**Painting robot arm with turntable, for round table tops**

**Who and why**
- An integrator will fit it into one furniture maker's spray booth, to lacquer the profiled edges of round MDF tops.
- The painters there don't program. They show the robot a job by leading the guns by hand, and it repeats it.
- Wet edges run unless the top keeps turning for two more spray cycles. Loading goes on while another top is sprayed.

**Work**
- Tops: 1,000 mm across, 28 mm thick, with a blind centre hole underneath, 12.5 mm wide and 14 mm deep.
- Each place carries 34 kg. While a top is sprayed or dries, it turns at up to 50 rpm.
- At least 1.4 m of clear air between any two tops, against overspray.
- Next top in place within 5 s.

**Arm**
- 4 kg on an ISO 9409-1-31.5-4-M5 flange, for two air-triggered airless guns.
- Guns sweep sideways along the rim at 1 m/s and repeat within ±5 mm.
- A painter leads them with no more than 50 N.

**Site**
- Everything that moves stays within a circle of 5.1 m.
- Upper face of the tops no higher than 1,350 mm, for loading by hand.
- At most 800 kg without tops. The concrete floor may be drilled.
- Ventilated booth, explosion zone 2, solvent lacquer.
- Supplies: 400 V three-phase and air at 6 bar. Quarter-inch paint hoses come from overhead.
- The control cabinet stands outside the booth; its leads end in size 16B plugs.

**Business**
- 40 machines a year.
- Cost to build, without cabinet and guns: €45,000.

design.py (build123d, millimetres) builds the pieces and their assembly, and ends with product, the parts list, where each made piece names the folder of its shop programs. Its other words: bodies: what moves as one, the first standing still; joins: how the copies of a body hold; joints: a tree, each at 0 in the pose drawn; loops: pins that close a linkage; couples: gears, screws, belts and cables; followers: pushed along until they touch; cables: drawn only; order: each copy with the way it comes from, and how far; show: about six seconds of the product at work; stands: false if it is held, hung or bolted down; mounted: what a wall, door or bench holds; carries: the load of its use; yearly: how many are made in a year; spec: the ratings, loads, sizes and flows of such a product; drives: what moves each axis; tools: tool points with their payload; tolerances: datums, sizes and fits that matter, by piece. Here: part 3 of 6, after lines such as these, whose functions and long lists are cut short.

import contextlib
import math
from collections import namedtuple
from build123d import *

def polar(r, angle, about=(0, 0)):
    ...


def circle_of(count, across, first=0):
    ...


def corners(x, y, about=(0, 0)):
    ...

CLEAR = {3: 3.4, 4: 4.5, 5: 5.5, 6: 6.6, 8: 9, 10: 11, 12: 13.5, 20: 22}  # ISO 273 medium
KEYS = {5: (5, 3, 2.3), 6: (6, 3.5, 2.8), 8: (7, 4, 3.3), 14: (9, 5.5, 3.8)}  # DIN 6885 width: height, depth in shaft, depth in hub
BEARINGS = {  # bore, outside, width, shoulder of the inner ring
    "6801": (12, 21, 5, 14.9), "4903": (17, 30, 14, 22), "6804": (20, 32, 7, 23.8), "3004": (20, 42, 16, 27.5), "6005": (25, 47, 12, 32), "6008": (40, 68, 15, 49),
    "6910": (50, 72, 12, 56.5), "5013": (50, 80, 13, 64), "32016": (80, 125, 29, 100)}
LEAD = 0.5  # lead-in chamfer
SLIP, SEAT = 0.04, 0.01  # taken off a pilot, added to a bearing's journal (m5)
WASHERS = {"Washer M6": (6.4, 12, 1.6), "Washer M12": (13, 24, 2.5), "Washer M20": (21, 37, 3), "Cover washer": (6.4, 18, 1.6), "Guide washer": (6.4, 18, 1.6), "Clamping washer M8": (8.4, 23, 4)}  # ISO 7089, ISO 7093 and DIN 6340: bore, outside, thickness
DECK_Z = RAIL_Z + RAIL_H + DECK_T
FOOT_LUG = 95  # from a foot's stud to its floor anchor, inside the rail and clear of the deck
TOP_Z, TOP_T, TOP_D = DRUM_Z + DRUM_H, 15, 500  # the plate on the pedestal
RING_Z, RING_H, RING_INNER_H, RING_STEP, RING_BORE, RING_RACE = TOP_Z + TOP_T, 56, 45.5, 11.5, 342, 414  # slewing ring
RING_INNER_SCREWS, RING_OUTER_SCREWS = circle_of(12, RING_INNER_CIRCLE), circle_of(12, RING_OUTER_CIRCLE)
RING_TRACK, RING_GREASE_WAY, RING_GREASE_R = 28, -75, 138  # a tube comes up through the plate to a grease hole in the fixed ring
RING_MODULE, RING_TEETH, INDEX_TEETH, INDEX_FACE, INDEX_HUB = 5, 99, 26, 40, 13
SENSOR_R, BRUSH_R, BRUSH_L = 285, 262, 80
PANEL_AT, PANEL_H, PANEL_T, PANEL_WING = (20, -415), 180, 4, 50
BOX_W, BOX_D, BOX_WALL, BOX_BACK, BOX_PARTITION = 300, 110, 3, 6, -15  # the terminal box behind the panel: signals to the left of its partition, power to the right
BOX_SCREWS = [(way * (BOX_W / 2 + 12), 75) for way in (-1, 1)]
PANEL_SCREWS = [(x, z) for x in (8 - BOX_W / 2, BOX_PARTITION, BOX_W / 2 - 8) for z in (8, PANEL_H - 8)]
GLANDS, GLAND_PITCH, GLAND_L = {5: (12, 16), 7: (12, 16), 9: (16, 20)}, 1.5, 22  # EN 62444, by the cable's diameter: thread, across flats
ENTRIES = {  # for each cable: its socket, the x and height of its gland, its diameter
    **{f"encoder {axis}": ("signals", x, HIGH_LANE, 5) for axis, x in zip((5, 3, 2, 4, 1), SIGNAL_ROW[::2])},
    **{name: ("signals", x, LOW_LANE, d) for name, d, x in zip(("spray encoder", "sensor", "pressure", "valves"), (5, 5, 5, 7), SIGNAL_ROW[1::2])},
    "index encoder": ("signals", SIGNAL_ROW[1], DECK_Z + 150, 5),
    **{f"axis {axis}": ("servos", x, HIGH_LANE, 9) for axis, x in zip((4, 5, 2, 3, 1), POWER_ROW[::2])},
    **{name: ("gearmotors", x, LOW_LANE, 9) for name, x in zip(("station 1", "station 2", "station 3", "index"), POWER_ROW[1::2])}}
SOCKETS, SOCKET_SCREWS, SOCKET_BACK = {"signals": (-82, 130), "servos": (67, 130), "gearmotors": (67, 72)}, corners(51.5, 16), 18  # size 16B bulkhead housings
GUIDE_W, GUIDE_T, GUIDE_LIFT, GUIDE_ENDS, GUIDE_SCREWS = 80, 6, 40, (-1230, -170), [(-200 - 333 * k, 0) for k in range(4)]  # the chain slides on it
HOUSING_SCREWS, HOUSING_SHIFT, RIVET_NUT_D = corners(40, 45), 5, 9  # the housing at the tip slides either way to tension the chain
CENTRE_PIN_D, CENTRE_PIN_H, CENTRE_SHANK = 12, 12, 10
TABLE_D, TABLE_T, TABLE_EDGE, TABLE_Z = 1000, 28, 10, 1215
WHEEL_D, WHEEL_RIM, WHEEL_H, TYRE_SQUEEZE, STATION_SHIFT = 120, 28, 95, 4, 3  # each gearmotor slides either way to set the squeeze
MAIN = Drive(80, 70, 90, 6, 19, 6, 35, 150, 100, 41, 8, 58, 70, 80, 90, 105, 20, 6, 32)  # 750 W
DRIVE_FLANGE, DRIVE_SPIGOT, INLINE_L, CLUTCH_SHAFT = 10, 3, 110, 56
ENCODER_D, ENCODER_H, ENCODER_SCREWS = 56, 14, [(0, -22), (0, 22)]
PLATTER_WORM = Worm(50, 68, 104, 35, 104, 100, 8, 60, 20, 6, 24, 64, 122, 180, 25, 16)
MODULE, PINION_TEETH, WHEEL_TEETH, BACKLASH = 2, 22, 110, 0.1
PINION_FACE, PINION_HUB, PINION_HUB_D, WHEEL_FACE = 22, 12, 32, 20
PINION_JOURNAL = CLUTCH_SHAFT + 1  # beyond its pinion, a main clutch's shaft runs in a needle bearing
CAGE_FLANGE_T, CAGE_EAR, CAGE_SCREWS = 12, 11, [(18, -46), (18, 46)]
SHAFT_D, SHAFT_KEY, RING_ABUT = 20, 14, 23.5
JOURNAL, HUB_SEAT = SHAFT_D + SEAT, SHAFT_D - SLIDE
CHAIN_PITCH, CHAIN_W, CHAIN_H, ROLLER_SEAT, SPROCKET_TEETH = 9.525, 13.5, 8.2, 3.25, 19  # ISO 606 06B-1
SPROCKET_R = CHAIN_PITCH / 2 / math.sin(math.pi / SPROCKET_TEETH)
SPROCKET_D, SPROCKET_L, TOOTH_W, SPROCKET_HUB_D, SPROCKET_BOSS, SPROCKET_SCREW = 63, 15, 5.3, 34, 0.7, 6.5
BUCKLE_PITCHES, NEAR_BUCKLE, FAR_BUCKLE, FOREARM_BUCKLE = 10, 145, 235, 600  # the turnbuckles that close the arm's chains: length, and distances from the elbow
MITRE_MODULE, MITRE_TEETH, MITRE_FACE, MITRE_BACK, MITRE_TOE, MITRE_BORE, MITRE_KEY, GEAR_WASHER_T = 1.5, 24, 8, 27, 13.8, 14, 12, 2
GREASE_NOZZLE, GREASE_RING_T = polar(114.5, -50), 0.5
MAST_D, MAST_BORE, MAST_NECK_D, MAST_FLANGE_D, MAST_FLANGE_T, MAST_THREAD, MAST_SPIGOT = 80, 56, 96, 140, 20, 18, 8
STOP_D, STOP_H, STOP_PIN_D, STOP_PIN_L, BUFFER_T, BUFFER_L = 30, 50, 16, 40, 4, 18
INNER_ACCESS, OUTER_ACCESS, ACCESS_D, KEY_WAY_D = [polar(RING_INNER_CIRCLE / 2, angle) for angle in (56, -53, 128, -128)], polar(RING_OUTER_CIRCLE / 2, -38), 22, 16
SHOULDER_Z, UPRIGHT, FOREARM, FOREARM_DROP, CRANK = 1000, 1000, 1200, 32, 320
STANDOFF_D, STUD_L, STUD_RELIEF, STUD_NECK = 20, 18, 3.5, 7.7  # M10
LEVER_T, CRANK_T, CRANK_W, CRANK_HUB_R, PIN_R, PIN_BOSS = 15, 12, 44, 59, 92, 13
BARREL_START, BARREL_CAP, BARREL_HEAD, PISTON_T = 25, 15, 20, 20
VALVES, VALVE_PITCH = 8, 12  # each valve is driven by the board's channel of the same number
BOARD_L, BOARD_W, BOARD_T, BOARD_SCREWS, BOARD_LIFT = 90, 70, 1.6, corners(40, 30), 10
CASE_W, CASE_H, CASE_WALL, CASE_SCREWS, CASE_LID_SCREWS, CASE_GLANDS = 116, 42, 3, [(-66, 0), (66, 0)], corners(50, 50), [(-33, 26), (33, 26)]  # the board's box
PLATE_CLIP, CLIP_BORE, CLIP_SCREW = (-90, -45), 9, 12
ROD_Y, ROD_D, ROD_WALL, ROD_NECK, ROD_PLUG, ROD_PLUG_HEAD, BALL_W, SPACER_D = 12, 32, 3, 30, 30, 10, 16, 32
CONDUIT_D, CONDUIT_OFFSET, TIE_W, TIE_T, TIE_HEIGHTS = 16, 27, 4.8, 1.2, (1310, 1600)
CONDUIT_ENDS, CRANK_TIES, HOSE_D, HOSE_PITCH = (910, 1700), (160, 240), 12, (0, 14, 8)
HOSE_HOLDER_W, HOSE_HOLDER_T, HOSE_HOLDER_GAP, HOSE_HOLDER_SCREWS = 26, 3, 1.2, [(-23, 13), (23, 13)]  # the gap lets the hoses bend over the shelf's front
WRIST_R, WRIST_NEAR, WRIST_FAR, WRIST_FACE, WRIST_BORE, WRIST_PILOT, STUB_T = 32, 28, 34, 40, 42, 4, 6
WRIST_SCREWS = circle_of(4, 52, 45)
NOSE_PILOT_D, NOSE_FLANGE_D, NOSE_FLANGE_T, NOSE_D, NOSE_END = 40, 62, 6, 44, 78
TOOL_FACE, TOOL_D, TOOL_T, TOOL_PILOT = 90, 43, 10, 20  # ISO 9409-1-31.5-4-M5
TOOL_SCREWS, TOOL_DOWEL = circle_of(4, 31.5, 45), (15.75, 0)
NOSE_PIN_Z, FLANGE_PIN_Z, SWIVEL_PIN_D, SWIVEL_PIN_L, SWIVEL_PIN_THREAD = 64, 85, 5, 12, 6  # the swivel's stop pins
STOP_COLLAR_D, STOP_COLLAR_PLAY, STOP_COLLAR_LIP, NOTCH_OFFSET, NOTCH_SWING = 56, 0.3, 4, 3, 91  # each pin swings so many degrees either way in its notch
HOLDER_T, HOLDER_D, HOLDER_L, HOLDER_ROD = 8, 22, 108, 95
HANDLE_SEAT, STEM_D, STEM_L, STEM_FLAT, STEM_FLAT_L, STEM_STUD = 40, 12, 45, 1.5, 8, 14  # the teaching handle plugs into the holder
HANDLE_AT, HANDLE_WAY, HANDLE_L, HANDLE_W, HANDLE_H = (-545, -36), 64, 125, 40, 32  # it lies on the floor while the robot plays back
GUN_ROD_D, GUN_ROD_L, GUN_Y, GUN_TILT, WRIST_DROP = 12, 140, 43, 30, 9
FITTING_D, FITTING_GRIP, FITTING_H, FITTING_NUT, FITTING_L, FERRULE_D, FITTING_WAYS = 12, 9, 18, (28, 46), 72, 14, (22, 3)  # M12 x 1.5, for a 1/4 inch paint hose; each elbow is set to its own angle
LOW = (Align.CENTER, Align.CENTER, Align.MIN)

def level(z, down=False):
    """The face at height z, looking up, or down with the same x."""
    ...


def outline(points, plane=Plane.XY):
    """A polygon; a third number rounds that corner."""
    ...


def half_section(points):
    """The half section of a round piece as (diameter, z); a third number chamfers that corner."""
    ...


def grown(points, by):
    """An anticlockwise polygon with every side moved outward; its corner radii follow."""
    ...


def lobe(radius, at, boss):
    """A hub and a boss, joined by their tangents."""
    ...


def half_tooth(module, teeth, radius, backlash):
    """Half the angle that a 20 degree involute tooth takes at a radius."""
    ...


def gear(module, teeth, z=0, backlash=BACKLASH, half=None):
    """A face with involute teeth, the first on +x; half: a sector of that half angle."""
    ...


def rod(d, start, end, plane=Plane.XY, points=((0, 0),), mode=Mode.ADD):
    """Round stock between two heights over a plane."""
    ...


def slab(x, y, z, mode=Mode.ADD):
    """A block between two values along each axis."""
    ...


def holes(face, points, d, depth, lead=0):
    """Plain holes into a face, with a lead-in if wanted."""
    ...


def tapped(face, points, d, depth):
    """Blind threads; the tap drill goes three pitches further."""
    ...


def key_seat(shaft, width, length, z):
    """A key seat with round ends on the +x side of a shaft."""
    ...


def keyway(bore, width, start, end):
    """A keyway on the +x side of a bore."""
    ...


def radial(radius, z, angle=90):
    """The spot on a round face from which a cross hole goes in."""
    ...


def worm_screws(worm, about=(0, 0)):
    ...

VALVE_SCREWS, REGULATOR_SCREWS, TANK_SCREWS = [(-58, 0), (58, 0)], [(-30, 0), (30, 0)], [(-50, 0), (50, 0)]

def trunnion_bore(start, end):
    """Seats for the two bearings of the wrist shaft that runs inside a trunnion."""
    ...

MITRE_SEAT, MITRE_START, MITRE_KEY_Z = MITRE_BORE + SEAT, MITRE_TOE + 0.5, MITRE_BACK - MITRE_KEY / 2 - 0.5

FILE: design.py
def make_gear_washer():
    with BuildPart() as piece:
        rod(19, 0, GEAR_WASHER_T)
        holes(level(GEAR_WASHER_T), [(0, 0)], CLEAR[4], GEAR_WASHER_T)
    return piece.part


NOSE_PIN, FLANGE_PIN = radial(NOSE_D / 2, NOSE_PIN_Z, 0), radial(TOOL_D / 2, FLANGE_PIN_Z, 180)


def make_wrist_nose():
    face = WRIST_FACE + NOSE_FLANGE_T
    with BuildPart() as piece:
        revolve(half_section([(NOSE_PILOT_D - SLIP, MITRE_BACK, LEAD), (NOSE_PILOT_D - SLIP, WRIST_FACE), (NOSE_FLANGE_D, WRIST_FACE), (NOSE_FLANGE_D, face, LEAD), (NOSE_D, face), (NOSE_D, NOSE_END, 1),
                         *trunnion_bore(MITRE_BACK, NOSE_END)]), Axis.Z)
        holes(level(face), WRIST_SCREWS, CLEAR[4], NOSE_FLANGE_T)
        holes(NOSE_PIN, [(0, 0)], SWIVEL_PIN_D, NOSE_D / 2)
    return piece.part


STOP_COLLAR_ENDS = NOSE_PIN_Z - STOP_COLLAR_LIP, FLANGE_PIN_Z + STOP_COLLAR_LIP
NOTCH_DEPTH = STOP_COLLAR_LIP + SWIVEL_PIN_D / 2 + STOP_COLLAR_PLAY


def stop_collar_blank():
    (rear, front), bore = STOP_COLLAR_ENDS, NOSE_D + STOP_COLLAR_PLAY
    with BuildPart() as piece:
        revolve(half_section([(bore, rear, LEAD), (STOP_COLLAR_D, rear, LEAD), (STOP_COLLAR_D, front, LEAD), (bore, front, LEAD)]), Axis.Z)
    return piece.part


def make_stop_collar():
    """It turns freely on the nose, between two pins. The flange's pin crosses the front notch, then takes the collar along until the rear notch meets the nose's pin."""
    with BuildPart() as piece:
        add(stop_collar_blank())
        for end, way in zip(STOP_COLLAR_ENDS, (1, -1)):
            slab((-way * NOTCH_OFFSET, way * STOP_COLLAR_D), (-STOP_COLLAR_D, STOP_COLLAR_D), (end, end + way * NOTCH_DEPTH), Mode.SUBTRACT)
    return piece.part


def make_tool_flange():
    end, back = MITRE_START, TOOL_FACE - TOOL_T
    with BuildPart() as piece:
        revolve(half_section([(0, end), (MITRE_SEAT, end, LEAD), (MITRE_SEAT, MITRE_BACK), (JOURNAL, MITRE_BACK, LEAD), (JOURNAL, NOSE_END), (RING_ABUT, NOSE_END), (RING_ABUT, back), (TOOL_D, back, LEAD),
                         (TOOL_D, TOOL_FACE, LEAD), (TOOL_PILOT, TOOL_FACE, LEAD), (TOOL_PILOT, TOOL_FACE - 4), (0, TOOL_FACE - 4)]), Axis.Z)
        key_seat(MITRE_SEAT, 5, MITRE_KEY + 5.2, MITRE_KEY_Z - 0.1)
        holes(level(TOOL_FACE), TOOL_SCREWS + [TOOL_DOWEL], 5, TOOL_T)
        tapped(level(end, True), [(0, 0)], 4, 7)
        tapped(FLANGE_PIN, [(0, 0)], SWIVEL_PIN_D, SWIVEL_PIN_THREAD + 1.5)
    return piece.part


def gun_holder_blank():
    with BuildPart() as piece:
        revolve(half_section([(0, -3), (TOOL_PILOT - SLIP, -3, LEAD), (TOOL_PILOT - SLIP, 0), (TOOL_D, 0, LEAD), (TOOL_D, HOLDER_T, LEAD), (HOLDER_D, HOLDER_T), (HOLDER_D, HOLDER_L, 2), (0, HOLDER_L)]), Axis.Z)
    return piece.part


def make_gun_holder():
    with BuildPart() as piece:
        add(gun_holder_blank())
        holes(level(HOLDER_T), TOOL_SCREWS, CLEAR[5], HOLDER_T)
        holes(level(HOLDER_T), [TOOL_DOWEL], 5.1, HOLDER_T)
        holes(radial(HOLDER_D / 2, HOLDER_ROD), [(0, 0)], GUN_ROD_D + 0.1, HOLDER_D)
        holes(level(HOLDER_L), [(0, 0)], 6, HOLDER_L - HOLDER_ROD)
        holes(radial(HOLDER_D / 2, HANDLE_SEAT, 0), [(0, 0)], STEM_D, HOLDER_D)
        holes(radial(HOLDER_D / 2, HANDLE_SEAT), [(0, 0)], 5, HOLDER_D / 2)
    return piece.part


def make_handle_stem():
    """Its stud goes into the teaching handle; the holder's thumb screw bears on its flat."""
    shank = STEM_D - SLIP
    with BuildPart() as piece:
        revolve(half_section([(0, -STEM_STUD), (10, -STEM_STUD, 1), (10, -STUD_RELIEF), (STUD_NECK, -STUD_RELIEF), (STUD_NECK, 0), (STANDOFF_D, 0, LEAD), (STANDOFF_D, STEM_L - HOLDER_D, LEAD),
                         (shank, STEM_L - HOLDER_D), (shank, STEM_L, 1), (0, STEM_L)]), Axis.Z)
        slab((shank / 2 - STEM_FLAT, STEM_D), (-STEM_D, STEM_D), [STEM_L - (HOLDER_D + way * STEM_FLAT_L) / 2 for way in (1, -1)], Mode.SUBTRACT)
    return piece.part


def make_gun_rod():
    with BuildPart() as piece:
        rod(GUN_ROD_D, -GUN_ROD_L / 2, GUN_ROD_L / 2)
    return piece.part


def make_valve_board():
    with BuildPart() as piece:
        with BuildSketch():
            Rectangle(BOARD_L, BOARD_W)
        extrude(amount=BOARD_T)
        holes(level(BOARD_T), BOARD_SCREWS, 3.2, BOARD_T)
    return piece.part


# ================================================================ standard parts
HEADS = {  # thread: head across, head high, key
    "ISO4762": {3: (5.5, 3, 2.5), 4: (7, 4, 3), 5: (8.5, 5, 4), 6: (10, 6, 5), 8: (13, 8, 6), 10: (16, 10, 8), 12: (18, 12, 10)},
    "ISO7380": {3: (5.7, 1.65, 2), 4: (7.6, 2.2, 2.5), 5: (9.5, 2.75, 3), 6: (10.5, 3.3, 4)},
    "ISO10642": {4: (8.96, 2.48, 2.5)},
    "ISO4026": {4: (4, 0, 2), 5: (5, 0, 2.5), 6: (6, 0, 3)}}
SCREW_NAMES = {"ISO4762": "Cap screw", "ISO7380": "Button screw", "ISO10642": "Countersunk screw", "ISO4026": "Set screw", "ISO4017": "Hexagon bolt"}


def hexagon(across, start, end, mode=Mode.ADD):
    with BuildSketch(level(start)) as sketch:
        RegularPolygon(across / 2, 6, major_radius=False)
    extrude(sketch.sketch, amount=end - start, mode=mode)


def make_screw(standard, d, length):
    across, high, key = HEADS[standard][d]
    head = {"ISO4762": [(d, 0), (across, 0), (across, high, 0.08 * d), (0, high)],
            "ISO7380": [(d, 0), (across, 0), (across, 0.15 * high), (0.8 * across, 0.6 * high), (1.25 * key, high), (0, high)],
            "ISO10642": [(d, -high), (across, 0), (0, 0)],
            "ISO4026": [(d, 0), (0, 0)]}[standard]
    top = head[-1][1]
    with BuildPart() as piece:
        revolve(half_section([(0, -length), (d, -length, min(0.12 * d, 0.6)), *head]), Axis.Z)
        hexagon(key, top - 0.45 * d, top, Mode.SUBTRACT)
    return piece.part


def make_bolt(d, length, across, high):
    with BuildPart() as piece:
        hexagon(across, 0, high)
        revolve(half_section([(0, 0), (across, 0), (1.16 * across, 0.06 * across), (1.16 * across, high - 0.06 * across), (across, high), (0, high)]), Axis.Z, mode=Mode.INTERSECT)
        revolve(half_section([(0, -length), (d, -length, 0.6), (d, 0), (0, 0)]), Axis.Z)
    return piece.part


def make_rivet_nut():  # the bulge that setting raises behind the wall is left out
    with BuildPart() as piece:
        revolve(half_section([(7, 0), (RIVET_NUT_D, 0), (RIVET_NUT_D, -15, LEAD), (6, -15), (6, -6), (7, -6)]), Axis.Z)
    return piece.part


def make_nut(d, across, high, collar=0):
    with BuildPart() as piece:
        hexagon(across, 0, high)
        revolve(half_section([(d, 0), (across, 0), (1.16 * across, 0.06 * across), (1.16 * across, high - 0.06 * across), (across, high), (d, high)]), Axis.Z, mode=Mode.INTERSECT)
        if collar:
            revolve(half_section([(d, high), (0.94 * across, high), (0.94 * across, high + collar, collar / 3), (d, high + collar)]), Axis.Z)
    return piece.part


def make_washer(bore, outside, thick):
    with BuildPart() as piece:
        revolve(half_section([(bore, 0), (outside, 0), (outside, thick), (bore, thick)]), Axis.Z)
    return piece.part


def make_dowel(d, length):
    with BuildPart() as piece:
        revolve(half_section([(0, 0), (d, 0, d / 10), (d, length, d / 10), (0, length)]), Axis.Z)
    return piece.part


def key_body(width, length, plane, square_ends=False):
    with BuildSketch(plane.offset(-KEYS[width][1])) as sketch:
        (Rectangle if square_ends else SlotOverall)(length, width)
    extrude(sketch.sketch, amount=KEYS[width][0])


def make_key(width, length, square_ends=False):
    with BuildPart() as piece:
        key_body(width, length, radial(0, 0, 0), square_ends)
    return piece.part


def make_bearing_ring(size, outer):
    bore, outside, width, shoulder = BEARINGS[size]
    with BuildPart() as piece:
        if outer:
            revolve(half_section([(shoulder + 0.1, 0), (outside, 0, 0.3), (outside, width, 0.3), (shoulder + 0.1, width)]), Axis.Z)
        else:
            revolve(half_section([(bore, 0, 0.3), (shoulder, 0), (shoulder, width), (bore, width, 0.3)]), Axis.Z)
    return piece.part


def make_locknut():  # KM16
    with BuildPart() as piece:
        revolve(half_section([(MAST_D, 0), (105, 0, 1), (105, 11), (95, 15), (MAST_D, 15)]), Axis.Z)
        with PolarLocations(52.5, 4):
            Box(7, 8, 30, mode=Mode.SUBTRACT)
    return piece.part

def make_grease_ring():
    """Clamped on the inner ring; its lip runs on the outer one."""
    t = GREASE_RING_T
    with BuildPart() as piece:
        revolve(half_section([(MAST_D + 0.2, 0), (99, 0), (103, -1), (118, -1), (121, 0), (122, 0), (122, -t), (118.4, -1 - t), (102.6, -1 - t), (98.6, -t), (MAST_D + 0.2, -t)]), Axis.Z)
    return piece.part


def make_grease_fitting(kind):
    """Each has a thread M6: the nipple on the panel, the union on the column and on the slewing ring, the nozzle that reaches up beside the wheel's teeth."""
    head, tail = {"nipple": ([(4, 4), (4, 6), (6.5, 7), (6.5, 9), (4, 11), (2, 11)], [(2, -10), (6, -10, LEAD)]),
                  "union": ([(8, 4), (8, 14, LEAD), (2, 14)], [(2, -7), (6, -7, LEAD)]),
                  "nozzle": ([(8, 4), (8, 14, LEAD), (2, 14)], [(2, -45), (4, -45), (4, -10), (6, -10, LEAD)])}[kind]
    with BuildPart() as piece:
        hexagon(8, 0, 4)
        revolve(half_section([*tail, (6, 0), (6, 4), *head]), Axis.Z)
        holes(level(4), [(0, 0)], 2, 4)
    return piece.part


def make_thumb_screw():  # DIN 653, its knurl left out
    with BuildPart() as piece:
        revolve(half_section([(0, -12), (5, -12, LEAD), (5, 0), (20, 0, LEAD), (20, 4, LEAD), (0, 4)]), Axis.Z)
    return piece.part


def make_shoulder_screw(length):  # ISO 7379, its thread cut back to the crank's thickness
    with BuildPart() as piece:
        revolve(half_section([(0, -length - 11), (10, -length - 11, 0.6), (10, -length), (11.97, -length), (11.97, 0), (18, 0), (18, 9, LEAD), (0, 9)]), Axis.Z)
        hexagon(6, 4, 9, Mode.SUBTRACT)
    return piece.part


def make_swivel_pin():  # ISO 2342
    top = SWIVEL_PIN_L - SWIVEL_PIN_THREAD
    with BuildPart() as piece:
        revolve(half_section([(0, -SWIVEL_PIN_THREAD), (SWIVEL_PIN_D, -SWIVEL_PIN_THREAD, 0.6), (SWIVEL_PIN_D, top, 0.3), (0, top)]), Axis.Z)
        slab((-0.4, 0.4), (-SWIVEL_PIN_D, SWIVEL_PIN_D), (top - 1.4, top), Mode.SUBTRACT)
    return piece.part


def make_access_plug():
    """It is drawn as moulded, so its shank stands into the wall of its hole."""
    with BuildPart() as piece:
        revolve(half_section([(0, -8), (ACCESS_D + 0.4, -8, 1), (ACCESS_D + 0.4, 0), (ACCESS_D + 5, 0), (ACCESS_D + 5, 3, 1), (0, 3)]), Axis.Z)
    return piece.part


def make_levelling_foot():
    with BuildPart() as piece:
        revolve(half_section([(0, 0), (110, 0, 1), (110, 9), (40, 19), (20, 19), (20, 150, 1.5), (0, 150)]), Axis.Z)
        with BuildSketch():  # a flat lug for the floor anchor
            with Locations((FOOT_LUG / 2, 0)):
                SlotCenterToCenter(FOOT_LUG, 40)
        extrude(amount=9)
        holes(level(9), [(FOOT_LUG, 0)], 17.5, 9)
    return piece.part


def make_board_post():
    with BuildPart() as piece:
        hexagon(5.5, 0, BOARD_LIFT)
        rod(3, -4, 0)
        holes(level(BOARD_LIFT), [(0, 0)], 3, 7.2)
    return piece.part


def make_guide_post():
    with BuildPart() as piece:
        hexagon(10, 0, GUIDE_LIFT)
        for end in (level(0, True), level(GUIDE_LIFT)):
            holes(end, [(0, 0)], 6, 15)
    return piece.part


def make_buffer(pin, length=BUFFER_L):
    """A length of polyurethane tube, stretched over its pin."""
    return make_washer(0.97 * pin, pin + 2 * BUFFER_T, length)


def make_chain(span, buckle=None):
    """The teeth run between its plates. Its links are drawn as the band that they sweep"""
    with BuildPart() as piece:
        with BuildSketch():
            with Locations((span / 2, 0)):
                SlotCenterToCenter(span, 2 * SPROCKET_R + CHAIN_H)
                SlotCenterToCenter(span, 2 * SPROCKET_R - CHAIN_H, mode=Mode.SUBTRACT)
        extrude(amount=CHAIN_W / 2, both=True)
        rod(SPROCKET_D + 0.6, -TOOTH_W / 2 - 0.2, TOOTH_W / 2 + 0.2, points=[(0, 0), (span, 0)], mode=Mode.SUBTRACT)
        if buckle:
            middle, half = Plane((buckle, -SPROCKET_R, 0), (0, 0, 1), (1, 0, 0)), BUCKLE_PITCHES * CHAIN_PITCH / 2
            with Locations(middle):
                Box(CHAIN_W + 1, CHAIN_H + 1, 2 * half - 20, mode=Mode.SUBTRACT)
            rod(6, -half, half, middle)
            with BuildSketch(middle):
                RegularPolygon(5, 6, major_radius=False)
            extrude(amount=24, both=True)
    return piece.part


def make_mitre_gear():
    """Its pitch cone has its tip at the origin."""
    pitch, lean = MITRE_MODULE * MITRE_TEETH / 2, math.sqrt(0.5)
    spur, back = MITRE_TEETH / lean, pitch / lean
    on_cone = lambda rise, f=1: (f * (pitch + rise * lean), f * (pitch - rise * lean))
    flank = [(rise, half_tooth(MITRE_MODULE, spur, back + rise, 1.5 * BACKLASH) / lean) for rise in (-1.25 * MITRE_MODULE, -0.5 * MITRE_MODULE, 0.25 * MITRE_MODULE, MITRE_MODULE)]
    tooth = [(rise, -angle) for rise, angle in flank] + flank[::-1]
    rim = lambda z: [polar(z * on_cone(rise)[0] / on_cone(rise)[1], (k + 0.25) * 360 / MITRE_TEETH + angle) for k in range(MITRE_TEETH) for rise, angle in tooth]
    toe = 1 - MITRE_FACE / back
    edge = [on_cone(-3, toe), on_cone(2, toe), on_cone(2), on_cone(-3)]
    with BuildPart() as piece:
        loft([outline(rim(z), level(z)) for z in (10, 21)], ruled=True)
        revolve(outline([(0, edge[0][1]), *edge, (0, edge[3][1])], Plane.XZ), Axis.Z, mode=Mode.INTERSECT)
        rod(RING_ABUT, pitch, MITRE_BACK)
        holes(level(MITRE_BACK), [(0, 0)], MITRE_BORE, MITRE_BACK)
        keyway(MITRE_BORE, 5, 0, MITRE_BACK)
    return piece.part


def make_rod_end():
    with BuildPart() as piece:
        rod(32, -6, 6)
        rod(12, 10, 54, Plane.YZ)
        Sphere(11.1, mode=Mode.SUBTRACT)
    return piece.part


def make_rod_end_ball():
    with BuildPart() as piece:
        Sphere(11.05)
        Box(30, 30, BALL_W, mode=Mode.INTERSECT)
        holes(level(BALL_W), [(0, 0)], 12.05, 2 * BALL_W)
    return piece.part


RING_GREASE_PORT = Plane((*polar(RING_BORE / 2 + LEAD, RING_GREASE_WAY), RING_TRACK), (0, 0, 1), (*polar(-1, RING_GREASE_WAY), 0))


def make_slewing_inner():
    top, race = RING_INNER_H, RING_RACE - 0.1
    with BuildPart() as piece:
        revolve(half_section([(RING_BORE, 0, LEAD), (race - 4, 0), (race - 4, 20), (race, 20), (race, RING_TRACK - 4), (race + 8, RING_TRACK), (race, RING_TRACK + 4), (race, top), (RING_BORE, top, 1)]), Axis.Z)
        holes(level(top), RING_INNER_SCREWS, CLEAR[12], top)
        rod(12, 0, 2, RING_GREASE_PORT, mode=Mode.SUBTRACT)
        holes(RING_GREASE_PORT, [(0, 0)], 6, 10)
        holes(RING_GREASE_PORT, [(0, 0)], 3, (RING_RACE - RING_BORE) / 2 + 5)
    return piece.part


def make_slewing_outer():
    with BuildPart() as piece:
        extrude(gear(RING_MODULE, RING_TEETH, RING_STEP, 2 * BACKLASH), amount=RING_H - RING_STEP)
        revolve(half_section([(0, 0), (RING_RACE, 0), (RING_RACE, RING_TRACK - 4.1), (RING_RACE + 8.2, RING_TRACK), (RING_RACE, RING_TRACK + 4.1), (RING_RACE, RING_H - 1), (RING_RACE + 2, RING_H), (0, RING_H)]), Axis.Z, mode=Mode.SUBTRACT)
        holes(level(RING_H), RING_OUTER_SCREWS, 12, 24)
    return piece.part


# ================================================================ bought drives: the mounting face is z = 0, the output points up
def square(width, start, end, corner=6, turn=0):
    with BuildSketch(level(start)) as sketch:
        RectangleRounded(width, width, corner, rotation=turn)
    extrude(sketch.sketch, amount=end - start)


def keyed_shaft(d, width, start, end, plane=Plane.XY):
    """A shaft end with the key that it is sold with."""
    rod(d, start, end, plane)
    key_body(width, 0.8 * (end - start), Plane(plane.from_local_coords((d / 2, 0, 0.42 * start + 0.58 * end)), plane.z_dir, plane.x_dir))


def keyed_bore(d, width, start, end):
    rod(d, start, end, mode=Mode.SUBTRACT)
    keyway(d, width, start, end)


def servo_screws(size):
    return circle_of(4, size.bolts, 45)


def servo_core(size, play=0):
    return half_section([(0, 25 - size.length - play), (size.shaft + 2 * play, 25 - size.length - play), (size.shaft + 2 * play, -90 - play), (0.55 * size.flange + 2 * play, -90 - play),
                    (0.55 * size.flange + 2 * play, play - 22), (size.shaft + 2 * play, play - 22), (size.shaft + 2 * play, DRIVE_SPIGOT), (0, DRIVE_SPIGOT)])


def servo_plug(size):
    """Where the cable leaves the motor's plug, toward its shaft."""
    return 0, -size.flange / 2 - 11, 62 - size.length


def make_servo_case(size):
    notch = servo_screws(size)[0][0] - size.screw
    with BuildPart() as piece:
        square(size.flange, -size.length, 0, 5)
        for x, y in corners(1, 1):
            slab((x * notch, x * size.flange), (y * notch, y * size.flange), (-size.length, -DRIVE_FLANGE), Mode.SUBTRACT)
        rod(size.pilot - SLIP, 0, DRIVE_SPIGOT)
        x, y, z = servo_plug(size)
        slab((-11, 11), (y - 11, -size.flange / 2), (z - 48, z - 22))
        rod(19, z - 22, z, points=[(x, y)])
        revolve(servo_core(size, 0.05), Axis.Z, mode=Mode.SUBTRACT)
        holes(level(0), servo_screws(size), CLEAR[size.screw], DRIVE_FLANGE)
    return piece.part


def make_servo_rotor(size):
    with BuildPart() as piece:
        revolve(servo_core(size), Axis.Z)
        keyed_shaft(size.shaft, size.key, DRIVE_SPIGOT, size.shaft_l)
    return piece.part


def motor_face(size, inline=False):
    """The gearbox's face for the motor; its z points into the gearbox."""
    if inline:
        return Plane((0, 0, -INLINE_L), (1, 1, 0), (0, 0, 1))
    return Plane((size.reach, 0, -(size.box_l + DRIVE_FLANGE) / 2), (0, 0, 1), (-1, 0, 0))


def gearbox_input_shape(size, inline, play=0):
    end = INLINE_L - 52.2 if inline else size.reach - size.box_d / 2 + 7.8
    sleeve = size.shaft + 15 + 2 * play
    return half_section([(0, 6 - play), (sleeve, 6 - play), (sleeve, size.shaft_l + 6 + play), (16 + 2 * play, size.shaft_l + 6 + play), (16 + 2 * play, end + play), (0, end + play)])


def gearbox_output_shape(size, inline, play=0):
    low, drum = -52 if inline else 12 - size.box_l, size.box_d - 16 + 2 * play
    return half_section([(0, low - play), (drum, low - play), (drum, play - 12), (size.out_d + 5 + 2 * play, play - 12), (size.out_d + 5 + 2 * play, DRIVE_SPIGOT), (0, DRIVE_SPIGOT)])


def make_gearbox_case(size, inline=False):
    face = motor_face(size, inline)
    with BuildPart() as cavity:
        revolve(gearbox_input_shape(size, inline, 0.05), Axis.Z)
        rod(size.pilot, 0, DRIVE_SPIGOT + 1)
        rod(size.shaft + 8, 0, 7)
        rod(size.screw, 0, 14, points=servo_screws(size))
    with BuildPart() as adapter:
        square(size.flange, 0, 14, 5)
        rod(2 * size.holes - CLEAR[size.bolt] - 9, 14, INLINE_L / 2 if inline else size.reach)
    with BuildPart() as piece:
        square(size.square, -DRIVE_FLANGE, 0, 8)
        rod(size.box_d, 14 - INLINE_L if inline else -size.box_l, 0)
        rod(size.box_d - 20 - SLIP, 0, DRIVE_SPIGOT)
        add(adapter.part.moved(face.location))
        add(cavity.part.moved(face.location), mode=Mode.SUBTRACT)
        revolve(gearbox_output_shape(size, inline, 0.05), Axis.Z, mode=Mode.SUBTRACT)
        holes(level(0), corners(size.holes, size.holes), CLEAR[size.bolt], DRIVE_FLANGE)
    return piece.part


def make_gearbox_input(size, inline=False):
    with BuildPart() as piece:
        revolve(gearbox_input_shape(size, inline), Axis.Z)
        keyed_bore(size.shaft, size.key, 0, size.shaft_l + 1)
    return piece.part


def make_gearbox_output(size, inline=False):
    with BuildPart() as piece:
        revolve(gearbox_output_shape(size, inline), Axis.Z)
        keyed_shaft(size.out_d, size.out_key, DRIVE_SPIGOT, size.clutch_l / 2 - 2)
    return piece.part


def clutch_half_shape(size, output, play=0):
    """The two toothed halves meet in the middle of the case."""
    middle, end, way = -size.clutch_l / 2, DRIVE_SPIGOT if output else DRIVE_SPIGOT + 1 - size.clutch_l, 1 if output else -1
    disc, hub = size.box_d - 8 + 2 * play, 32 + 2 * play
    return half_section([(0, middle), (disc, middle), (disc, middle + way * (10 + play)), (hub, middle + way * (10 + play)), (hub, end), (0, end)])


def clutch_teeth(size, mode):
    """The output half's teeth stand in the input half."""
    with BuildSketch(level(-size.clutch_l / 2)) as sketch:
        with PolarLocations(size.box_d / 2 - 12, 6):
            Rectangle(10, 8)
    extrude(sketch.sketch, amount=-4, mode=mode)


def clutch_port(size):
    return -size.square / 2 - 12, 0, -size.clutch_l / 2


def make_clutch_case(size):
    with BuildPart() as piece:
        square(size.square, -size.clutch_l, 0, 8)
        rod(size.spigot - SLIP, 0, DRIVE_SPIGOT)
        rod(11, clutch_port(size)[0], 0, Plane.YZ, [clutch_port(size)[1:]])
        holes(level(-size.clutch_l, True), [(0, 0)], size.box_d - 20, DRIVE_SPIGOT + 1)
        for output in (True, False):
            revolve(clutch_half_shape(size, output, 0.05), Axis.Z, mode=Mode.SUBTRACT)
        holes(level(0), corners(size.holes, size.holes), CLEAR[size.bolt], size.clutch_l)
        holes(level(DRIVE_SPIGOT), ENCODER_SCREWS, 3, 10)
    return piece.part


def make_clutch_input(size):
    """Its hub is bored through."""
    with BuildPart() as piece:
        revolve(clutch_half_shape(size, False), Axis.Z)
        keyed_bore(size.out_d, size.out_key, -size.clutch_l, -size.clutch_l / 2)
        clutch_teeth(size, Mode.SUBTRACT)
    return piece.part


CLUTCH_KEY, CLUTCH_KEY_Z = 28, CLUTCH_SHAFT - 17


def make_clutch_output(size):
    """The main clutch has a shaft for its pinion and the bearing beyond it, the small one a bore for the wrist's shaft."""
    with BuildPart() as piece:
        revolve(clutch_half_shape(size, True), Axis.Z)
        clutch_teeth(size, Mode.ADD)
        if size is MAIN:
            journal, end = BEARINGS["4903"][0] + SEAT, PINION_JOURNAL + BEARINGS["4903"][2]
            revolve(half_section([(0, 0), (SHAFT_D, 0), (SHAFT_D, PINION_JOURNAL, 0.3), (journal, PINION_JOURNAL), (journal, end, LEAD), (0, end)]), Axis.Z)
            key_seat(SHAFT_D, 6, CLUTCH_KEY, CLUTCH_KEY_Z)
        else:
            keyed_bore(SHAFT_D, 6, -22, DRIVE_SPIGOT)
    return piece.part


def encoder_hub_shape(play=0):
    return half_section([(0, 1), (23 + 2 * play, 1), (23 + 2 * play, 5 - play), (34 + 2 * play, 5 - play), (34 + 2 * play, 8 + play), (23 + 2 * play, 8 + play), (23 + 2 * play, ENCODER_H), (0, ENCODER_H)])


def make_encoder_case():
    with BuildPart() as piece:
        rod(ENCODER_D, 0, ENCODER_H)
        holes(level(1), [(0, 0)], 24.5, 1)
        revolve(encoder_hub_shape(0.1), Axis.Z, mode=Mode.SUBTRACT)
        with Locations(*[(x, y, ENCODER_H) for x, y in ENCODER_SCREWS]):
            CounterBoreHole(CLEAR[3] / 2, 3.1, 4, ENCODER_H)
    return piece.part


def make_encoder_hub():
    with BuildPart() as piece:
        revolve(encoder_hub_shape(), Axis.Z)
        holes(level(ENCODER_H), [(0, 0)], SHAFT_D + SLIP, ENCODER_H)
    return piece.part


def worm_axis(worm):
    """Along the worm, toward its motor."""
    return Plane((0, worm.centres, -worm.neck - worm.thick / 2), (0, 1, 0), (1, 0, 0))


def worm_gland(worm):
    return worm_axis(worm).from_local_coords((worm.motor_d / 2 + 18, 0, worm.half + 38))


def worm_foot(worm):
    """The face under the gearbox, for an encoder on the output's stub."""
    return Plane((0, 0, -worm.neck - worm.thick - 12), (0, -1, 0), (0, 0, -1))


def worm_shaft(worm, play, mode):
    rod(0.4 * worm.centres + 2 * play, 8 - worm.half - play, worm.half + worm.motor_l - 20 + play, worm_axis(worm), mode=mode)
    rod(0.45 * worm.motor_d + 2 * play, worm.half + 50 - play, worm.half + 120 + play, worm_axis(worm), mode=mode)


def worm_wheel(worm, play, mode):
    middle = worm_axis(worm).origin.Z
    rod(1.6 * worm.centres - 0.4 + 2 * play, middle - 12 - play, middle + 12 + play, mode=mode)
    rod(worm.shaft + 8 + 2 * play, middle - worm.thick / 2 + 6 - play, worm.shoulder, mode=mode)
    if worm.stub:
        rod(SHAFT_D + 2 * play, worm_foot(worm).origin.Z - worm.stub, middle, mode=mode)


def make_worm_case(worm):
    axis, end = worm_axis(worm), worm.half + worm.motor_l
    with BuildPart() as motor:
        revolve(half_section([(0, 0), (0.9 * worm.centres + 16, 0), (0.9 * worm.centres + 16, worm.half + 8), (worm.motor_d, worm.half + 8, 2), (worm.motor_d, worm.half + 24), (worm.motor_d - 20, worm.half + 24),
                         (worm.motor_d - 20, end - 60), (worm.motor_d, end - 60), (worm.motor_d, end, 14), (0, end)]), Axis.Z)
        with BuildSketch(level(worm.half + 24)):
            with PolarLocations(worm.motor_d / 2 - 7, 20):
                Rectangle(12, 3)
        extrude(amount=worm.motor_l - 84)
        slab((0, worm.motor_d / 2 + 34), (-34, 34), (worm.half + 38, worm.half + 110))
    with BuildPart() as piece:
        square(worm.flange, -DRIVE_FLANGE - 2, 0, 12)
        rod(worm.pilot - 0.3, -worm.neck, 4)
        with BuildSketch(level(-worm.neck)):
            with Locations((0, worm.centres / 4)):
                RectangleRounded(2 * worm.half, 2 * worm.half + worm.centres / 2 + 4, 0.75 * worm.half)
        extrude(amount=-worm.thick)
        fillet(piece.faces().sort_by(Axis.Z)[0].edges(), 30)
        rod(1.1 * worm.half, worm_foot(worm).origin.Z, -worm.neck)
        add(motor.part.moved(axis.location))
        worm_shaft(worm, 0.05, Mode.SUBTRACT)
        worm_wheel(worm, 0.05, Mode.SUBTRACT)
        holes(level(0), worm_screws(worm), worm.screw, DRIVE_FLANGE + 2)
        if worm.stub:
            holes(worm_foot(worm), ENCODER_SCREWS, 3, 10)
    return piece.part


def make_worm_rotor(worm):
    with BuildPart() as piece:
        worm_shaft(worm, 0, Mode.ADD)
    return piece.part


def make_worm_output(worm):
    with BuildPart() as piece:
        worm_wheel(worm, 0, Mode.ADD)
        keyed_shaft(worm.shaft, worm.key, worm.shoulder, worm.shaft_l)
    return piece.part


TYRE_HUB, TYRE_BORE = 13, 70


def make_drive_tyre():
    with BuildPart() as piece:
        revolve(half_section([(TYRE_BORE, TYRE_HUB), (WHEEL_D, TYRE_HUB, 2), (WHEEL_D, TYRE_HUB + WHEEL_RIM, 2), (TYRE_BORE, TYRE_HUB + WHEEL_RIM)]), Axis.Z)
    return piece.part


def make_drive_wheel():
    with BuildPart() as piece:
        revolve(half_section([(0, 0), (40, 0, LEAD), (40, TYRE_HUB), (TYRE_BORE, TYRE_HUB), (TYRE_BORE, TYRE_HUB + WHEEL_RIM), (0, TYRE_HUB + WHEEL_RIM)]), Axis.Z)
        keyed_bore(PLATTER_WORM.shaft, PLATTER_WORM.key, 0, TYRE_HUB + WHEEL_RIM)
        holes(radial(20, TYRE_HUB / 2, 180), [(0, 0)], 6, 20)
    return piece.part


# ================================================================ air, plugs and guns
def barrel_end(size):
    return BARREL_START + BARREL_CAP + size.stroke + PISTON_T + BARREL_HEAD


def balancer_eye(size, way):
    """An eye with a flat shank that points along x, or against it."""
    half = size.eye / 2 - 0.2
    rod(30, -half, half)
    slab((0, way * BARREL_START), (-15, 15), (-half, half))
    holes(level(size.eye), [(0, 0)], 12.03, 2 * size.eye)


def make_balancer_barrel(size):
    end = barrel_end(size)
    with BuildPart() as piece:
        balancer_eye(size, 1)
        rod(size.outside, BARREL_START, end, Plane.YZ)
        rod(size.bore, BARREL_START + BARREL_CAP, end - BARREL_HEAD, Plane.YZ, mode=Mode.SUBTRACT)
        rod(size.rod + 0.1, end - BARREL_HEAD, end, Plane.YZ, mode=Mode.SUBTRACT)
    return piece.part


def make_balancer_rod(size):
    with BuildPart() as piece:
        balancer_eye(size, -1)
        rod(size.rod, -size.rod_l, -BARREL_START, Plane.YZ)
        rod(size.bore - 0.1, -size.rod_l, PISTON_T - size.rod_l, Plane.YZ)
    return piece.part


def make_valve_block():
    with BuildPart() as piece:
        slab((-66, 66), (-30, 30), (0, 5))
        slab((-50, 50), (-30, 30), (5, 32))
        with Locations((0, 0, 32)):
            with GridLocations(VALVE_PITCH, 1, VALVES, 1):
                Box(10.5, 56, 28, align=LOW)
        holes(level(5), VALVE_SCREWS, CLEAR[5], 5)
    return piece.part


def make_regulator():
    with BuildPart() as piece:
        slab((-37, 37), (-20, 20), (0, 5))
        slab((-21, 21), (-20, 20), (5, 42))
        revolve(half_section([(0, 42), (40, 42), (40, 58), (22, 76), (28, 76), (28, 95, 2), (0, 95)]), Axis.Z)
        holes(level(5), REGULATOR_SCREWS, CLEAR[5], 5)
    return piece.part


def make_air_tank():
    with BuildPart() as piece:
        rod(76, -72, 72, Plane.XZ, [(0, 46)])
        fillet(piece.edges().filter_by(GeomType.CIRCLE), 22)
        slab((-58, 58), (-20, 20), (0, 5))
        slab((-18, 18), (-20, 20), (5, 16))
        holes(level(5), TANK_SCREWS, CLEAR[5], 5)
    return piece.part


def make_socket():
    with BuildPart() as piece:
        with BuildSketch():
            RectangleRounded(113, 43, 4)
        extrude(amount=4)
        with BuildSketch(level(4)):
            RectangleRounded(93, 43, 5)
        extrude(amount=25)
        slab((-41, 41), (-16, 16), (-SOCKET_BACK, 0))
        with BuildSketch(level(29)):
            RectangleRounded(84, 34, 3)
        extrude(amount=-14, mode=Mode.SUBTRACT)
        holes(level(4), SOCKET_SCREWS, CLEAR[4], 4)
    return piece.part


BOX_FRONT, BOX_REAR = Plane((0, PANEL_T, 0), (1, 0, 0), (0, -1, 0)), Plane((0, PANEL_T + BOX_D, 0), (-1, 0, 0), (0, 1, 0))


def glands_for(cable_d):
    return sorted([(-x, z - DECK_Z) for _, x, z, d in ENTRIES.values() if d == cable_d], key=lambda at: at[::-1])


def make_terminal_box():
    """Measured like its panel. The gasket in its rim isn't drawn"""
    half, back = BOX_W / 2, PANEL_T + BOX_D
    with BuildPart() as piece:
        slab((-half, half), (PANEL_T, back), (0, PANEL_H))
        for way in (-1, 1):
            slab((BOX_PARTITION + way * BOX_WALL / 2, way * (half - BOX_WALL)), (0, back - BOX_BACK), (BOX_WALL, PANEL_H - BOX_WALL), Mode.SUBTRACT)
        rod(12, -20, 0, BOX_FRONT, PANEL_SCREWS)
        holes(BOX_FRONT, PANEL_SCREWS, 5, 12)
        slab((20, 120), (60, 72), (PANEL_H - 15, PANEL_H))  # the earth bar
        for x, y in BOX_SCREWS:
            slab((x - 12, x + 12), (y - 12, y + 12), (0, PANEL_T))
        holes(level(PANEL_T), BOX_SCREWS, CLEAR[8], PANEL_T)
        for d, (size, _) in GLANDS.items():
            holes(BOX_REAR, glands_for(d), size, BOX_BACK)
    return piece.part


def make_gland(cable_d):
    """Drawn tightened on its cable."""
    size, across = GLANDS[cable_d]
    with BuildPart() as piece:
        revolve(half_section([(0, -BOX_BACK), (size, -BOX_BACK, LEAD), (size, 0), (across - 2, 0), (across - 2, GLAND_L, 2), (0, GLAND_L)]), Axis.Z)
        hexagon(across, 0, 4)
        hexagon(across, 9, GLAND_L - 5)
        holes(level(GLAND_L), [(0, 0)], cable_d + 0.2, GLAND_L + BOX_BACK)
    return piece.part


def make_handle_socket():
    with BuildPart() as piece:
        hexagon(17, 0, 4)
        revolve(half_section([(0, -14), (12, -14, LEAD), (12, 16), (0, 16)]), Axis.Z)
        holes(level(16), [(0, 0)], 9, 10)
    return piece.part


CASE_FLOOR = CASE_WALL + 3


def make_board_box():
    half, inner = CASE_W / 2, CASE_W / 2 - CASE_WALL
    with BuildPart() as piece:
        square(CASE_W, 0, CASE_H, 4)
        rod(15, -half - 16, -inner, Plane.YZ, CASE_GLANDS)
        slab((-inner, inner), (-inner, inner), (CASE_WALL, CASE_H), Mode.SUBTRACT)
        rod(12, 0, CASE_H, points=CASE_LID_SCREWS)
        rod(8, 0, CASE_FLOOR, points=BOARD_SCREWS)
        for x, y in CASE_SCREWS:
            slab((x - 8, x + 8), (y - 10, y + 10), (0, 5))
        holes(level(5), CASE_SCREWS, CLEAR[5], 5)
        holes(level(CASE_H), CASE_LID_SCREWS, 4, 12)
        holes(level(CASE_FLOOR), BOARD_SCREWS, 3, 5)
        holes(Plane.YZ.offset(-inner), CASE_GLANDS, 7.2, 20)
    return piece.part


def make_board_box_lid():
    with BuildPart() as piece:
        square(CASE_W, 0, CASE_WALL, 4)
        holes(level(CASE_WALL), CASE_LID_SCREWS, CLEAR[4], CASE_WALL)
    return piece.part


def make_teach_handle():
    """Measured from the face for its stem. The enabling switch lies along one side, the trigger on the other, the stop button on top."""
    with BuildPart() as piece:
        with BuildSketch():
            RectangleRounded(HANDLE_H, HANDLE_W, 8)
        extrude(amount=-HANDLE_L)
        slab((-7, 7), (0, HANDLE_W / 2 + 5), (-105, -45))
        slab((-6, 6), (-HANDLE_W / 2 - 8, 0), (-40, -18))
        rod(22, 0, HANDLE_H / 2 + 8, Plane.YZ, [(0, -30)])
        rod(13, -HANDLE_L - 16, 0)
        holes(level(0), [(0, 0)], 10, STEM_STUD + 3)
    return piece.part


def make_earth_brush():
    """Measured from its carbon tip, which a spring in the holder presses out."""
    with BuildPart() as piece:
        revolve(half_section([(0, 0), (5, 0), (5, 3), (12, 3, LEAD), (12, BRUSH_L, LEAD), (0, BRUSH_L)]), Axis.Z)
    return piece.part


def make_air_coupling():
    with BuildPart() as piece:
        hexagon(19, 0, 8)
        revolve(half_section([(0, -14), (12, -14, LEAD), (12, 8), (16, 8), (16, 30, 1), (0, 30)]), Axis.Z)
        holes(level(30), [(0, 0)], 7, 44)
    return piece.part


def make_sensor():
    with BuildPart() as piece:
        revolve(half_section([(0, 0), (12, 0, LEAD), (12, 80, LEAD), (0, 80)]), Axis.Z)
    return piece.part


def make_cable_tie():
    """Drawn tight round the link rod and the conduit."""
    with BuildPart() as piece:
        with BuildSketch():
            add(lobe(ROD_D / 2 + TIE_T, (-CONDUIT_OFFSET, 0), CONDUIT_D / 2 + TIE_T))
            with Locations((ROD_D / 2 + 3.5, 0)):
                RectangleRounded(6, 8, 1)
            add(lobe(ROD_D / 2, (-CONDUIT_OFFSET, 0), CONDUIT_D / 2), mode=Mode.SUBTRACT)
        extrude(amount=TIE_W / 2, both=True)
    return piece.part


def make_crank_tie():
    """Drawn tight round the crank and the two trigger lines on its inner face."""
    inside = [(-CRANK_W / 2, 0), (CRANK_W / 2, 0), (CRANK_W / 2, CRANK_T), (4, CRANK_T + 4.2), (-4, CRANK_T + 4.2), (-CRANK_W / 2, CRANK_T)]
    with BuildPart() as piece:
        with BuildSketch():
            add(outline([p[:2] for p in grown([(*p, 0) for p in inside], TIE_T)]))
            with Locations((CRANK_W / 2 + 3.5, CRANK_T / 2)):
                RectangleRounded(6, 8, 1)
            add(outline(inside), mode=Mode.SUBTRACT)
        extrude(amount=TIE_W / 2, both=True)
    return piece.part


def make_hose_tie():
    """Drawn tight round both paint hoses and the earth lead between them."""
    pitch = math.hypot(*HOSE_PITCH)
    with BuildPart() as piece:
        with BuildSketch():
            SlotCenterToCenter(pitch, HOSE_D + 2 * TIE_T)
            with Locations((0, HOSE_D / 2 + 3.5)):
                RectangleRounded(8, 6, 1)
            SlotCenterToCenter(pitch, HOSE_D, mode=Mode.SUBTRACT)
        extrude(amount=TIE_W / 2, both=True)
    return piece.part


def make_holder_tie():
    """Drawn tight round the paint hoses and the shelf of their holder."""
    pitch, low = math.hypot(*HOSE_PITCH), HOSE_D / 2 + HOSE_HOLDER_GAP + HOSE_HOLDER_T + 0.3
    with BuildPart() as piece:
        with BuildSketch():
            SlotCenterToCenter(pitch, HOSE_D + 2 * TIE_T)
            with Locations((0, -(low + TIE_T) / 2)):
                Rectangle(pitch + HOSE_D + 2 * TIE_T, low + TIE_T)
            with Locations((0, HOSE_D / 2 + 3.5)):
                RectangleRounded(8, 6, 1)
            SlotCenterToCenter(pitch, HOSE_D, mode=Mode.SUBTRACT)
            with Locations((0, -low / 2)):
                Rectangle(pitch + HOSE_D, low, mode=Mode.SUBTRACT)
        extrude(amount=TIE_W / 2, both=True)
    return piece.part


CLIP_Z, CLIP_T = CLIP_BORE / 2 + 1.2, 2.4


def make_line_clip():
    """The lines run along x."""
    with BuildPart() as piece:
        rod(2 * CLIP_Z, -6, 6, Plane.YZ, [(0, CLIP_Z)])
        slab((-6, 6), (0, CLIP_SCREW + 6), (0, CLIP_T))
        holes(Plane.YZ.offset(6), [(0, CLIP_Z)], CLIP_BORE, 12)
        holes(level(CLIP_T), [(0, CLIP_SCREW)], CLEAR[5], CLIP_T)
    return piece.part


GUN_AXIS, GUN_TOP, GUN_HALF, GUN_AIR = -13, 12, 23, (-54, 0, -13)
PAINT_PORTS = {s: Plane((30, s * GUN_HALF, -23), (-1, 0, 0), (0, s, 0)) for s in (1, -1)}  # one on each side; a plug shuts the inner one


def make_spray_gun():
    """Measured from the hole for its rod; it sprays along +x."""
    with BuildPart() as nozzle:
        revolve(half_section([(0, GUN_AIR[0]), (9, GUN_AIR[0]), (9, -42), (34, -42, 3), (34, -15), (30, -15), (30, 66), (37, 66, 1), (37, 79, 2), (16, 79), (13, 93), (0, 93)]), Axis.Z)
    with BuildPart() as piece:
        slab((-15, 50), (-GUN_HALF, GUN_HALF), (2 * GUN_AXIS - GUN_TOP, GUN_TOP))
        chamfer(piece.edges().filter_by(Axis.X), 6)
        add(nozzle.part.moved(Plane((0, 0, GUN_AXIS), (0, 1, 0), (1, 0, 0)).location))
        for port in PAINT_PORTS.values():
            holes(port, [(0, 0)], FITTING_D, FITTING_GRIP + 3)
        holes(Plane.XZ.offset(GUN_HALF), [(0, 0)], GUN_ROD_D + 0.05, 2 * GUN_HALF)
        holes(level(GUN_TOP), [(0, 0)], 6, GUN_TOP)
    return piece.part


def make_hose_fitting():
    """A swivel elbow, measured from the gun's side; the hose's nut and swaged ferrule lie along +x."""
    start, end = FITTING_NUT
    with BuildPart() as branch:
        revolve(half_section([(0, 0), (12, 0), (12, start), (10, start), (10, end + 4), (FERRULE_D, end + 4, 1), (FERRULE_D, FITTING_L, LEAD), (0, FITTING_L)]), Axis.Z)
        hexagon(17, start, end)
        holes(level(FITTING_L), [(0, 0)], 4, FITTING_L)
    with BuildPart() as piece:
        revolve(half_section([(0, -FITTING_GRIP), (FITTING_D, -FITTING_GRIP, LEAD), (FITTING_D, 0), (16, 0), (16, FITTING_H + 9, 2), (0, FITTING_H + 9)]), Axis.Z)
        hexagon(17, 0, 6)
        add(branch.part.moved(Plane((0, 0, FITTING_H), (0, 1, 0), (1, 0, 0)).location))
        rod(4, -FITTING_GRIP, FITTING_H + 3, mode=Mode.SUBTRACT)
        rod(4, 0, 10, Plane.YZ, [(0, FITTING_H)], Mode.SUBTRACT)
    return piece.part


def make_port_plug():  # DIN 906, its thread's taper left out
    with BuildPart() as piece:
        revolve(half_section([(0, -FITTING_GRIP), (FITTING_D, -FITTING_GRIP, LEAD), (FITTING_D, 0), (0, 0)]), Axis.Z)
        hexagon(6, -5, 0, Mode.SUBTRACT)
    return piece.part


# ================================================================ the workpiece
def make_table_top():
    with BuildPart() as piece:
        rod(TABLE_D, 0, TABLE_T)
        fillet(piece.edges().filter_by(GeomType.CIRCLE), TABLE_EDGE)
        holes(level(0, True), [(0, 0)], CENTRE_PIN_D + 0.5, CENTRE_PIN_H + 2)  # bored when the top is routed round
    return piece.part


# ================================================================ where each copy stands, and the order of assembly
# Every screw that turns with a shaft or rides on the arm goes in with medium thread locker.
PLACES, BODIES, JOINS, STEPS, SCREWS = {}, {"frame": []}, [], [[]], {}
UP, DOWN = (0, 0, 1), (0, 0, -1)


def way_of(place, axis=UP):
    """A direction of a placed piece, in the product's frame."""
    return [round(v, 6) for v in Plane(place).from_local_coords(axis) - place.position]


def spot(place, point=(0, 0, 0)):
    return [round(v, 4) for v in Plane(place).from_local_coords(tuple(point))]


def copy(piece, body, place):
    PLACES.setdefault(piece, []).append(place)
    name = f"{piece}-{len(PLACES[piece])}"
    BODIES.setdefault(body, []).append(name)
    return name


def step(names, way=None, travel=0, **more):
    STEPS[-1].append({"put": names, **({"from": list(way), "travel": travel} if way else {}), **more})
    return names


def put(piece, body, place, way=None, travel=0, **joined):
    """One copy in a step of its own; the keywords name its joins."""
    name, = step([copy(piece, body, place)], way, travel)
    JOINS.extend([name, other, how] for how, others in joined.items() for other in ([others] if isinstance(others, str) else others))
    return name


def several(piece, body, places, way=None, travel=0):
    return step([copy(piece, body, place) for place in places], way, travel)


@contextlib.contextmanager
def group(name, way=None, travel=0, **more):
    """What is built aside, and then goes in as one."""
    STEPS.append([])
    yield
    steps = STEPS.pop()
    STEPS[-1].append({"group": name, "steps": steps})
    step(["@" + name], way, travel, **more)


def screws(d, length, body, face, points=((0, 0),), standard="ISO4762", travel=0):
    piece = f"{SCREW_NAMES[standard]} M{d}x{length}"
    SCREWS[piece] = (standard, d, length)
    return several(piece, body, [face * Pos(x, y, 0) for x, y in points], way_of(face), travel or length + 2)


def on_washers(washer, d, length, body, face, points=((0, 0),), standard="ISO4762", travel=0):
    several(washer, body, [face * Pos(x, y, 0) for x, y in points], way_of(face), 10)
    return screws(d, length, body, face * Pos(0, 0, WASHERS[washer][2]), points, standard, travel)


def driven_in(piece, body, places, way, travel, into, how="press"):
    """Dowels and keys are drawn at their nominal size, and are tight by their own tolerance (m6 in H7, h9 in P9)"""
    names = several(piece, body, places, way, travel)
    JOINS.extend([name, into, how] for name in names)
    return names


def set_screw(d, length, body, shaft, shaft_d, z, travel=0):
    """It bears on the shaft, across from the key."""
    return screws(d, length, body, shaft * radial(shaft_d / 2 + length, z, 180).location, standard="ISO4026", travel=travel)


def key(width, length, shaft, axis, shaft_d, z, open_end=None):
    """It is driven into a closed seat. Into one that is open at a shaft's end it slides with retaining compound, which keeps it from walking out."""
    body = next(body for body, names in BODIES.items() if shaft in names)
    way, travel, how = (open_end, length + 2, "glue") if open_end else ((1, 0, 0), 10, "press")
    return put(f"Key {width}x{KEYS[width][0]}x{length}", body, axis * Pos(shaft_d / 2, 0, z), way_of(axis, way), travel, **{how: shaft})


def bearing(size, outer_body, inner_body, place, way, travel=30, seat=None):
    outer, inner = step([copy(f"Bearing {size} outer", outer_body, place), copy(f"Bearing {size} inner", inner_body, place)], way, travel)
    if seat:
        JOINS.append([outer, seat, "press"])
    return outer, inner


def pressed(shaft, *rings):
    JOINS.extend([shaft, ring, "press"] for ring in rings)


def chain(piece, body, place):
    return step([copy(piece, body, place)], in_place="threaded")[0]

def side(y, at=(0, 0), turn=0, z=SHOULDER_Z):
    """A frame in the arm's plane; its z points at the viewer."""
    return Plane((at[0], y, z + at[1]), (1, 0, 0), (0, -1, 0)).location * Rot(0, 0, turn)


def outward(s, y=0, at=(0, 0), turn=0, z=SHOULDER_Z):
    """The same, with z pointing away from the arm on side s."""
    return side(s * y, at, turn, z) * Rot(180 if s > 0 else 0, 0, 0)


FLIP = Rot(180, 0, 0)
NEAR, FAR = -1, 1
UNITS, ENCODERS = {}, {}


def clutch(name, size, face, body, turn=0):
    """It goes in from behind a mounting face, and its spigot sits in the bore."""
    kind, halves = "Main" if size is MAIN else "Wrist", face * Rot(0, 0, turn)
    names = step([copy(f"{kind} clutch case", body, face), *[copy(f"{kind} clutch {half}", name + " shaft", halves) for half in ("output", "input")]], way_of(face, DOWN), 80)
    UNITS[name] = dict(size=size, kind=kind, face=face, on=body, turn=turn, clutch=names)


def servo_drive(name, inline=False):
    """Gearbox and motor behind a clutch; four long screws go through gearbox and clutch."""
    size, kind, face, body, turn = (UNITS[name][word] for word in ("size", "kind", "face", "on", "turn"))
    box, back, shaft, rotor = "Inline" if inline else kind, way_of(face, DOWN), name + " shaft", name + " rotor"
    seat = face * Pos(0, 0, -size.clutch_l)
    motor = seat * motor_face(size, inline).location
    gears = step([copy(f"{box} gearbox case", body, seat), copy(f"{box} gearbox output", shaft, seat * Rot(0, 0, turn)), copy(f"{box} gearbox input", rotor, motor)], back, 35)
    screws(size.bolt, 80 if size is MAIN else 100, body, seat * Pos(0, 0, -DRIVE_FLANGE) * FLIP, corners(size.holes, size.holes))
    servo = step([copy(f"{kind} servo case", body, motor), copy(f"{kind} servo rotor", rotor, motor)], way_of(motor, DOWN), 45)
    screws(size.screw, 20, body, motor * Pos(0, 0, -DRIVE_FLANGE) * FLIP, servo_screws(size))
    UNITS[name].update(motor=motor, gears=gears, servo=servo)


def encoder(name, place, body, shaft):
    ENCODERS[name] = place
    _, hub = step([copy("Encoder case", body, place), copy("Encoder hub", name + " shaft", place)], way_of(place), 75)
    JOINS.append([hub, shaft, "glue"])  # retaining compound
    screws(3, 16, body, place * Pos(0, 0, ENCODER_H - 4), ENCODER_SCREWS)


def main_pinion(name, hub_first, cage, wall, away):
    """Encoder, key, pinion and outer bearing on a main clutch's shaft; away: the direction from the wheel to the pinion.

    They go on before the gearbox: an anvil backs the shaft through the input hub's bore, so that no force of the press goes through the clutch's bearings."""
    unit = UNITS[name]
    face, body = unit["face"], name + " shaft"
    encoder(name, face * Pos(0, 0, DRIVE_SPIGOT), unit["on"], unit["clutch"][1])
    shaft, length = face * Rot(0, 0, unit["turn"]), PINION_FACE + PINION_HUB
    key(6, CLUTCH_KEY, unit["clutch"][1], shaft, SHAFT_D, CLUTCH_KEY_Z)
    place = shaft * (Pos(0, 0, CLUTCH_SHAFT) * FLIP if hub_first else Pos(0, 0, CLUTCH_SHAFT - length))
    unit["pinion"] = put("Pinion", body, place, way_of(face), 55)
    set_screw(5, 6, body, place, SHAFT_D, length - PINION_HUB / 2)
    seat = face * Pos(0, 0, wall) * Rot(0, 0, away)
    with group(name + " cage", way_of(face), 65):
        holder = put(cage, unit["on"], seat)
        outer, ring = bearing("4903", unit["on"], body, face * Pos(0, 0, PINION_JOURNAL), way_of(face, DOWN), 65)
    JOINS.append([outer, holder, "glue"])  # retaining compound
    pressed(unit["clutch"][1], ring)
    screws(10, wall + 10, unit["on"], seat * Pos(0, 0, CAGE_FLANGE_T), CAGE_SCREWS)


def worm_drive(name, kind, worm, face, turn=0):
    names = step([copy(f"{kind} gearmotor case", "frame", face), copy(f"{kind} gearmotor rotor", name + " rotor", face), copy(f"{kind} gearmotor output", name + " shaft", face * Rot(0, 0, turn))], DOWN, 80)
    if worm is PLATTER_WORM:  # a spanner reaches these under the wheel
        on_washers("Clamping washer M8", worm.screw, 30, "frame", face * Pos(0, 0, TOP_T), worm_screws(worm), "ISO4017")
    else:  # and these under the pinion
        screws(worm.screw, 25, "frame", face * Pos(0, 0, TOP_T), worm_screws(worm), "ISO4017")
    UNITS[name] = dict(worm=worm, face=face, shaft=face * Rot(0, 0, turn), parts=names)


def sprocket(body, place, way_in=None, screw_travel=0):
    """way_in: the side from which it comes between two shaft ends, to slide on to one of them."""
    names = [copy("Sprocket", body, place)]
    if way_in:
        step(names, path=[[(SPROCKET_L + 0.5) * v for v in way_of(place)], [100 * v for v in way_in]])
    else:
        step(names, way_of(place), 25)
    set_screw(4, 6, body, place, HUB_SEAT, SPROCKET_SCREW, screw_travel)
    return names[0]


def sprocket_key(shaft, place):
    key(6, SHAFT_KEY, shaft, place, HUB_SEAT, SPROCKET_L / 2, UP)
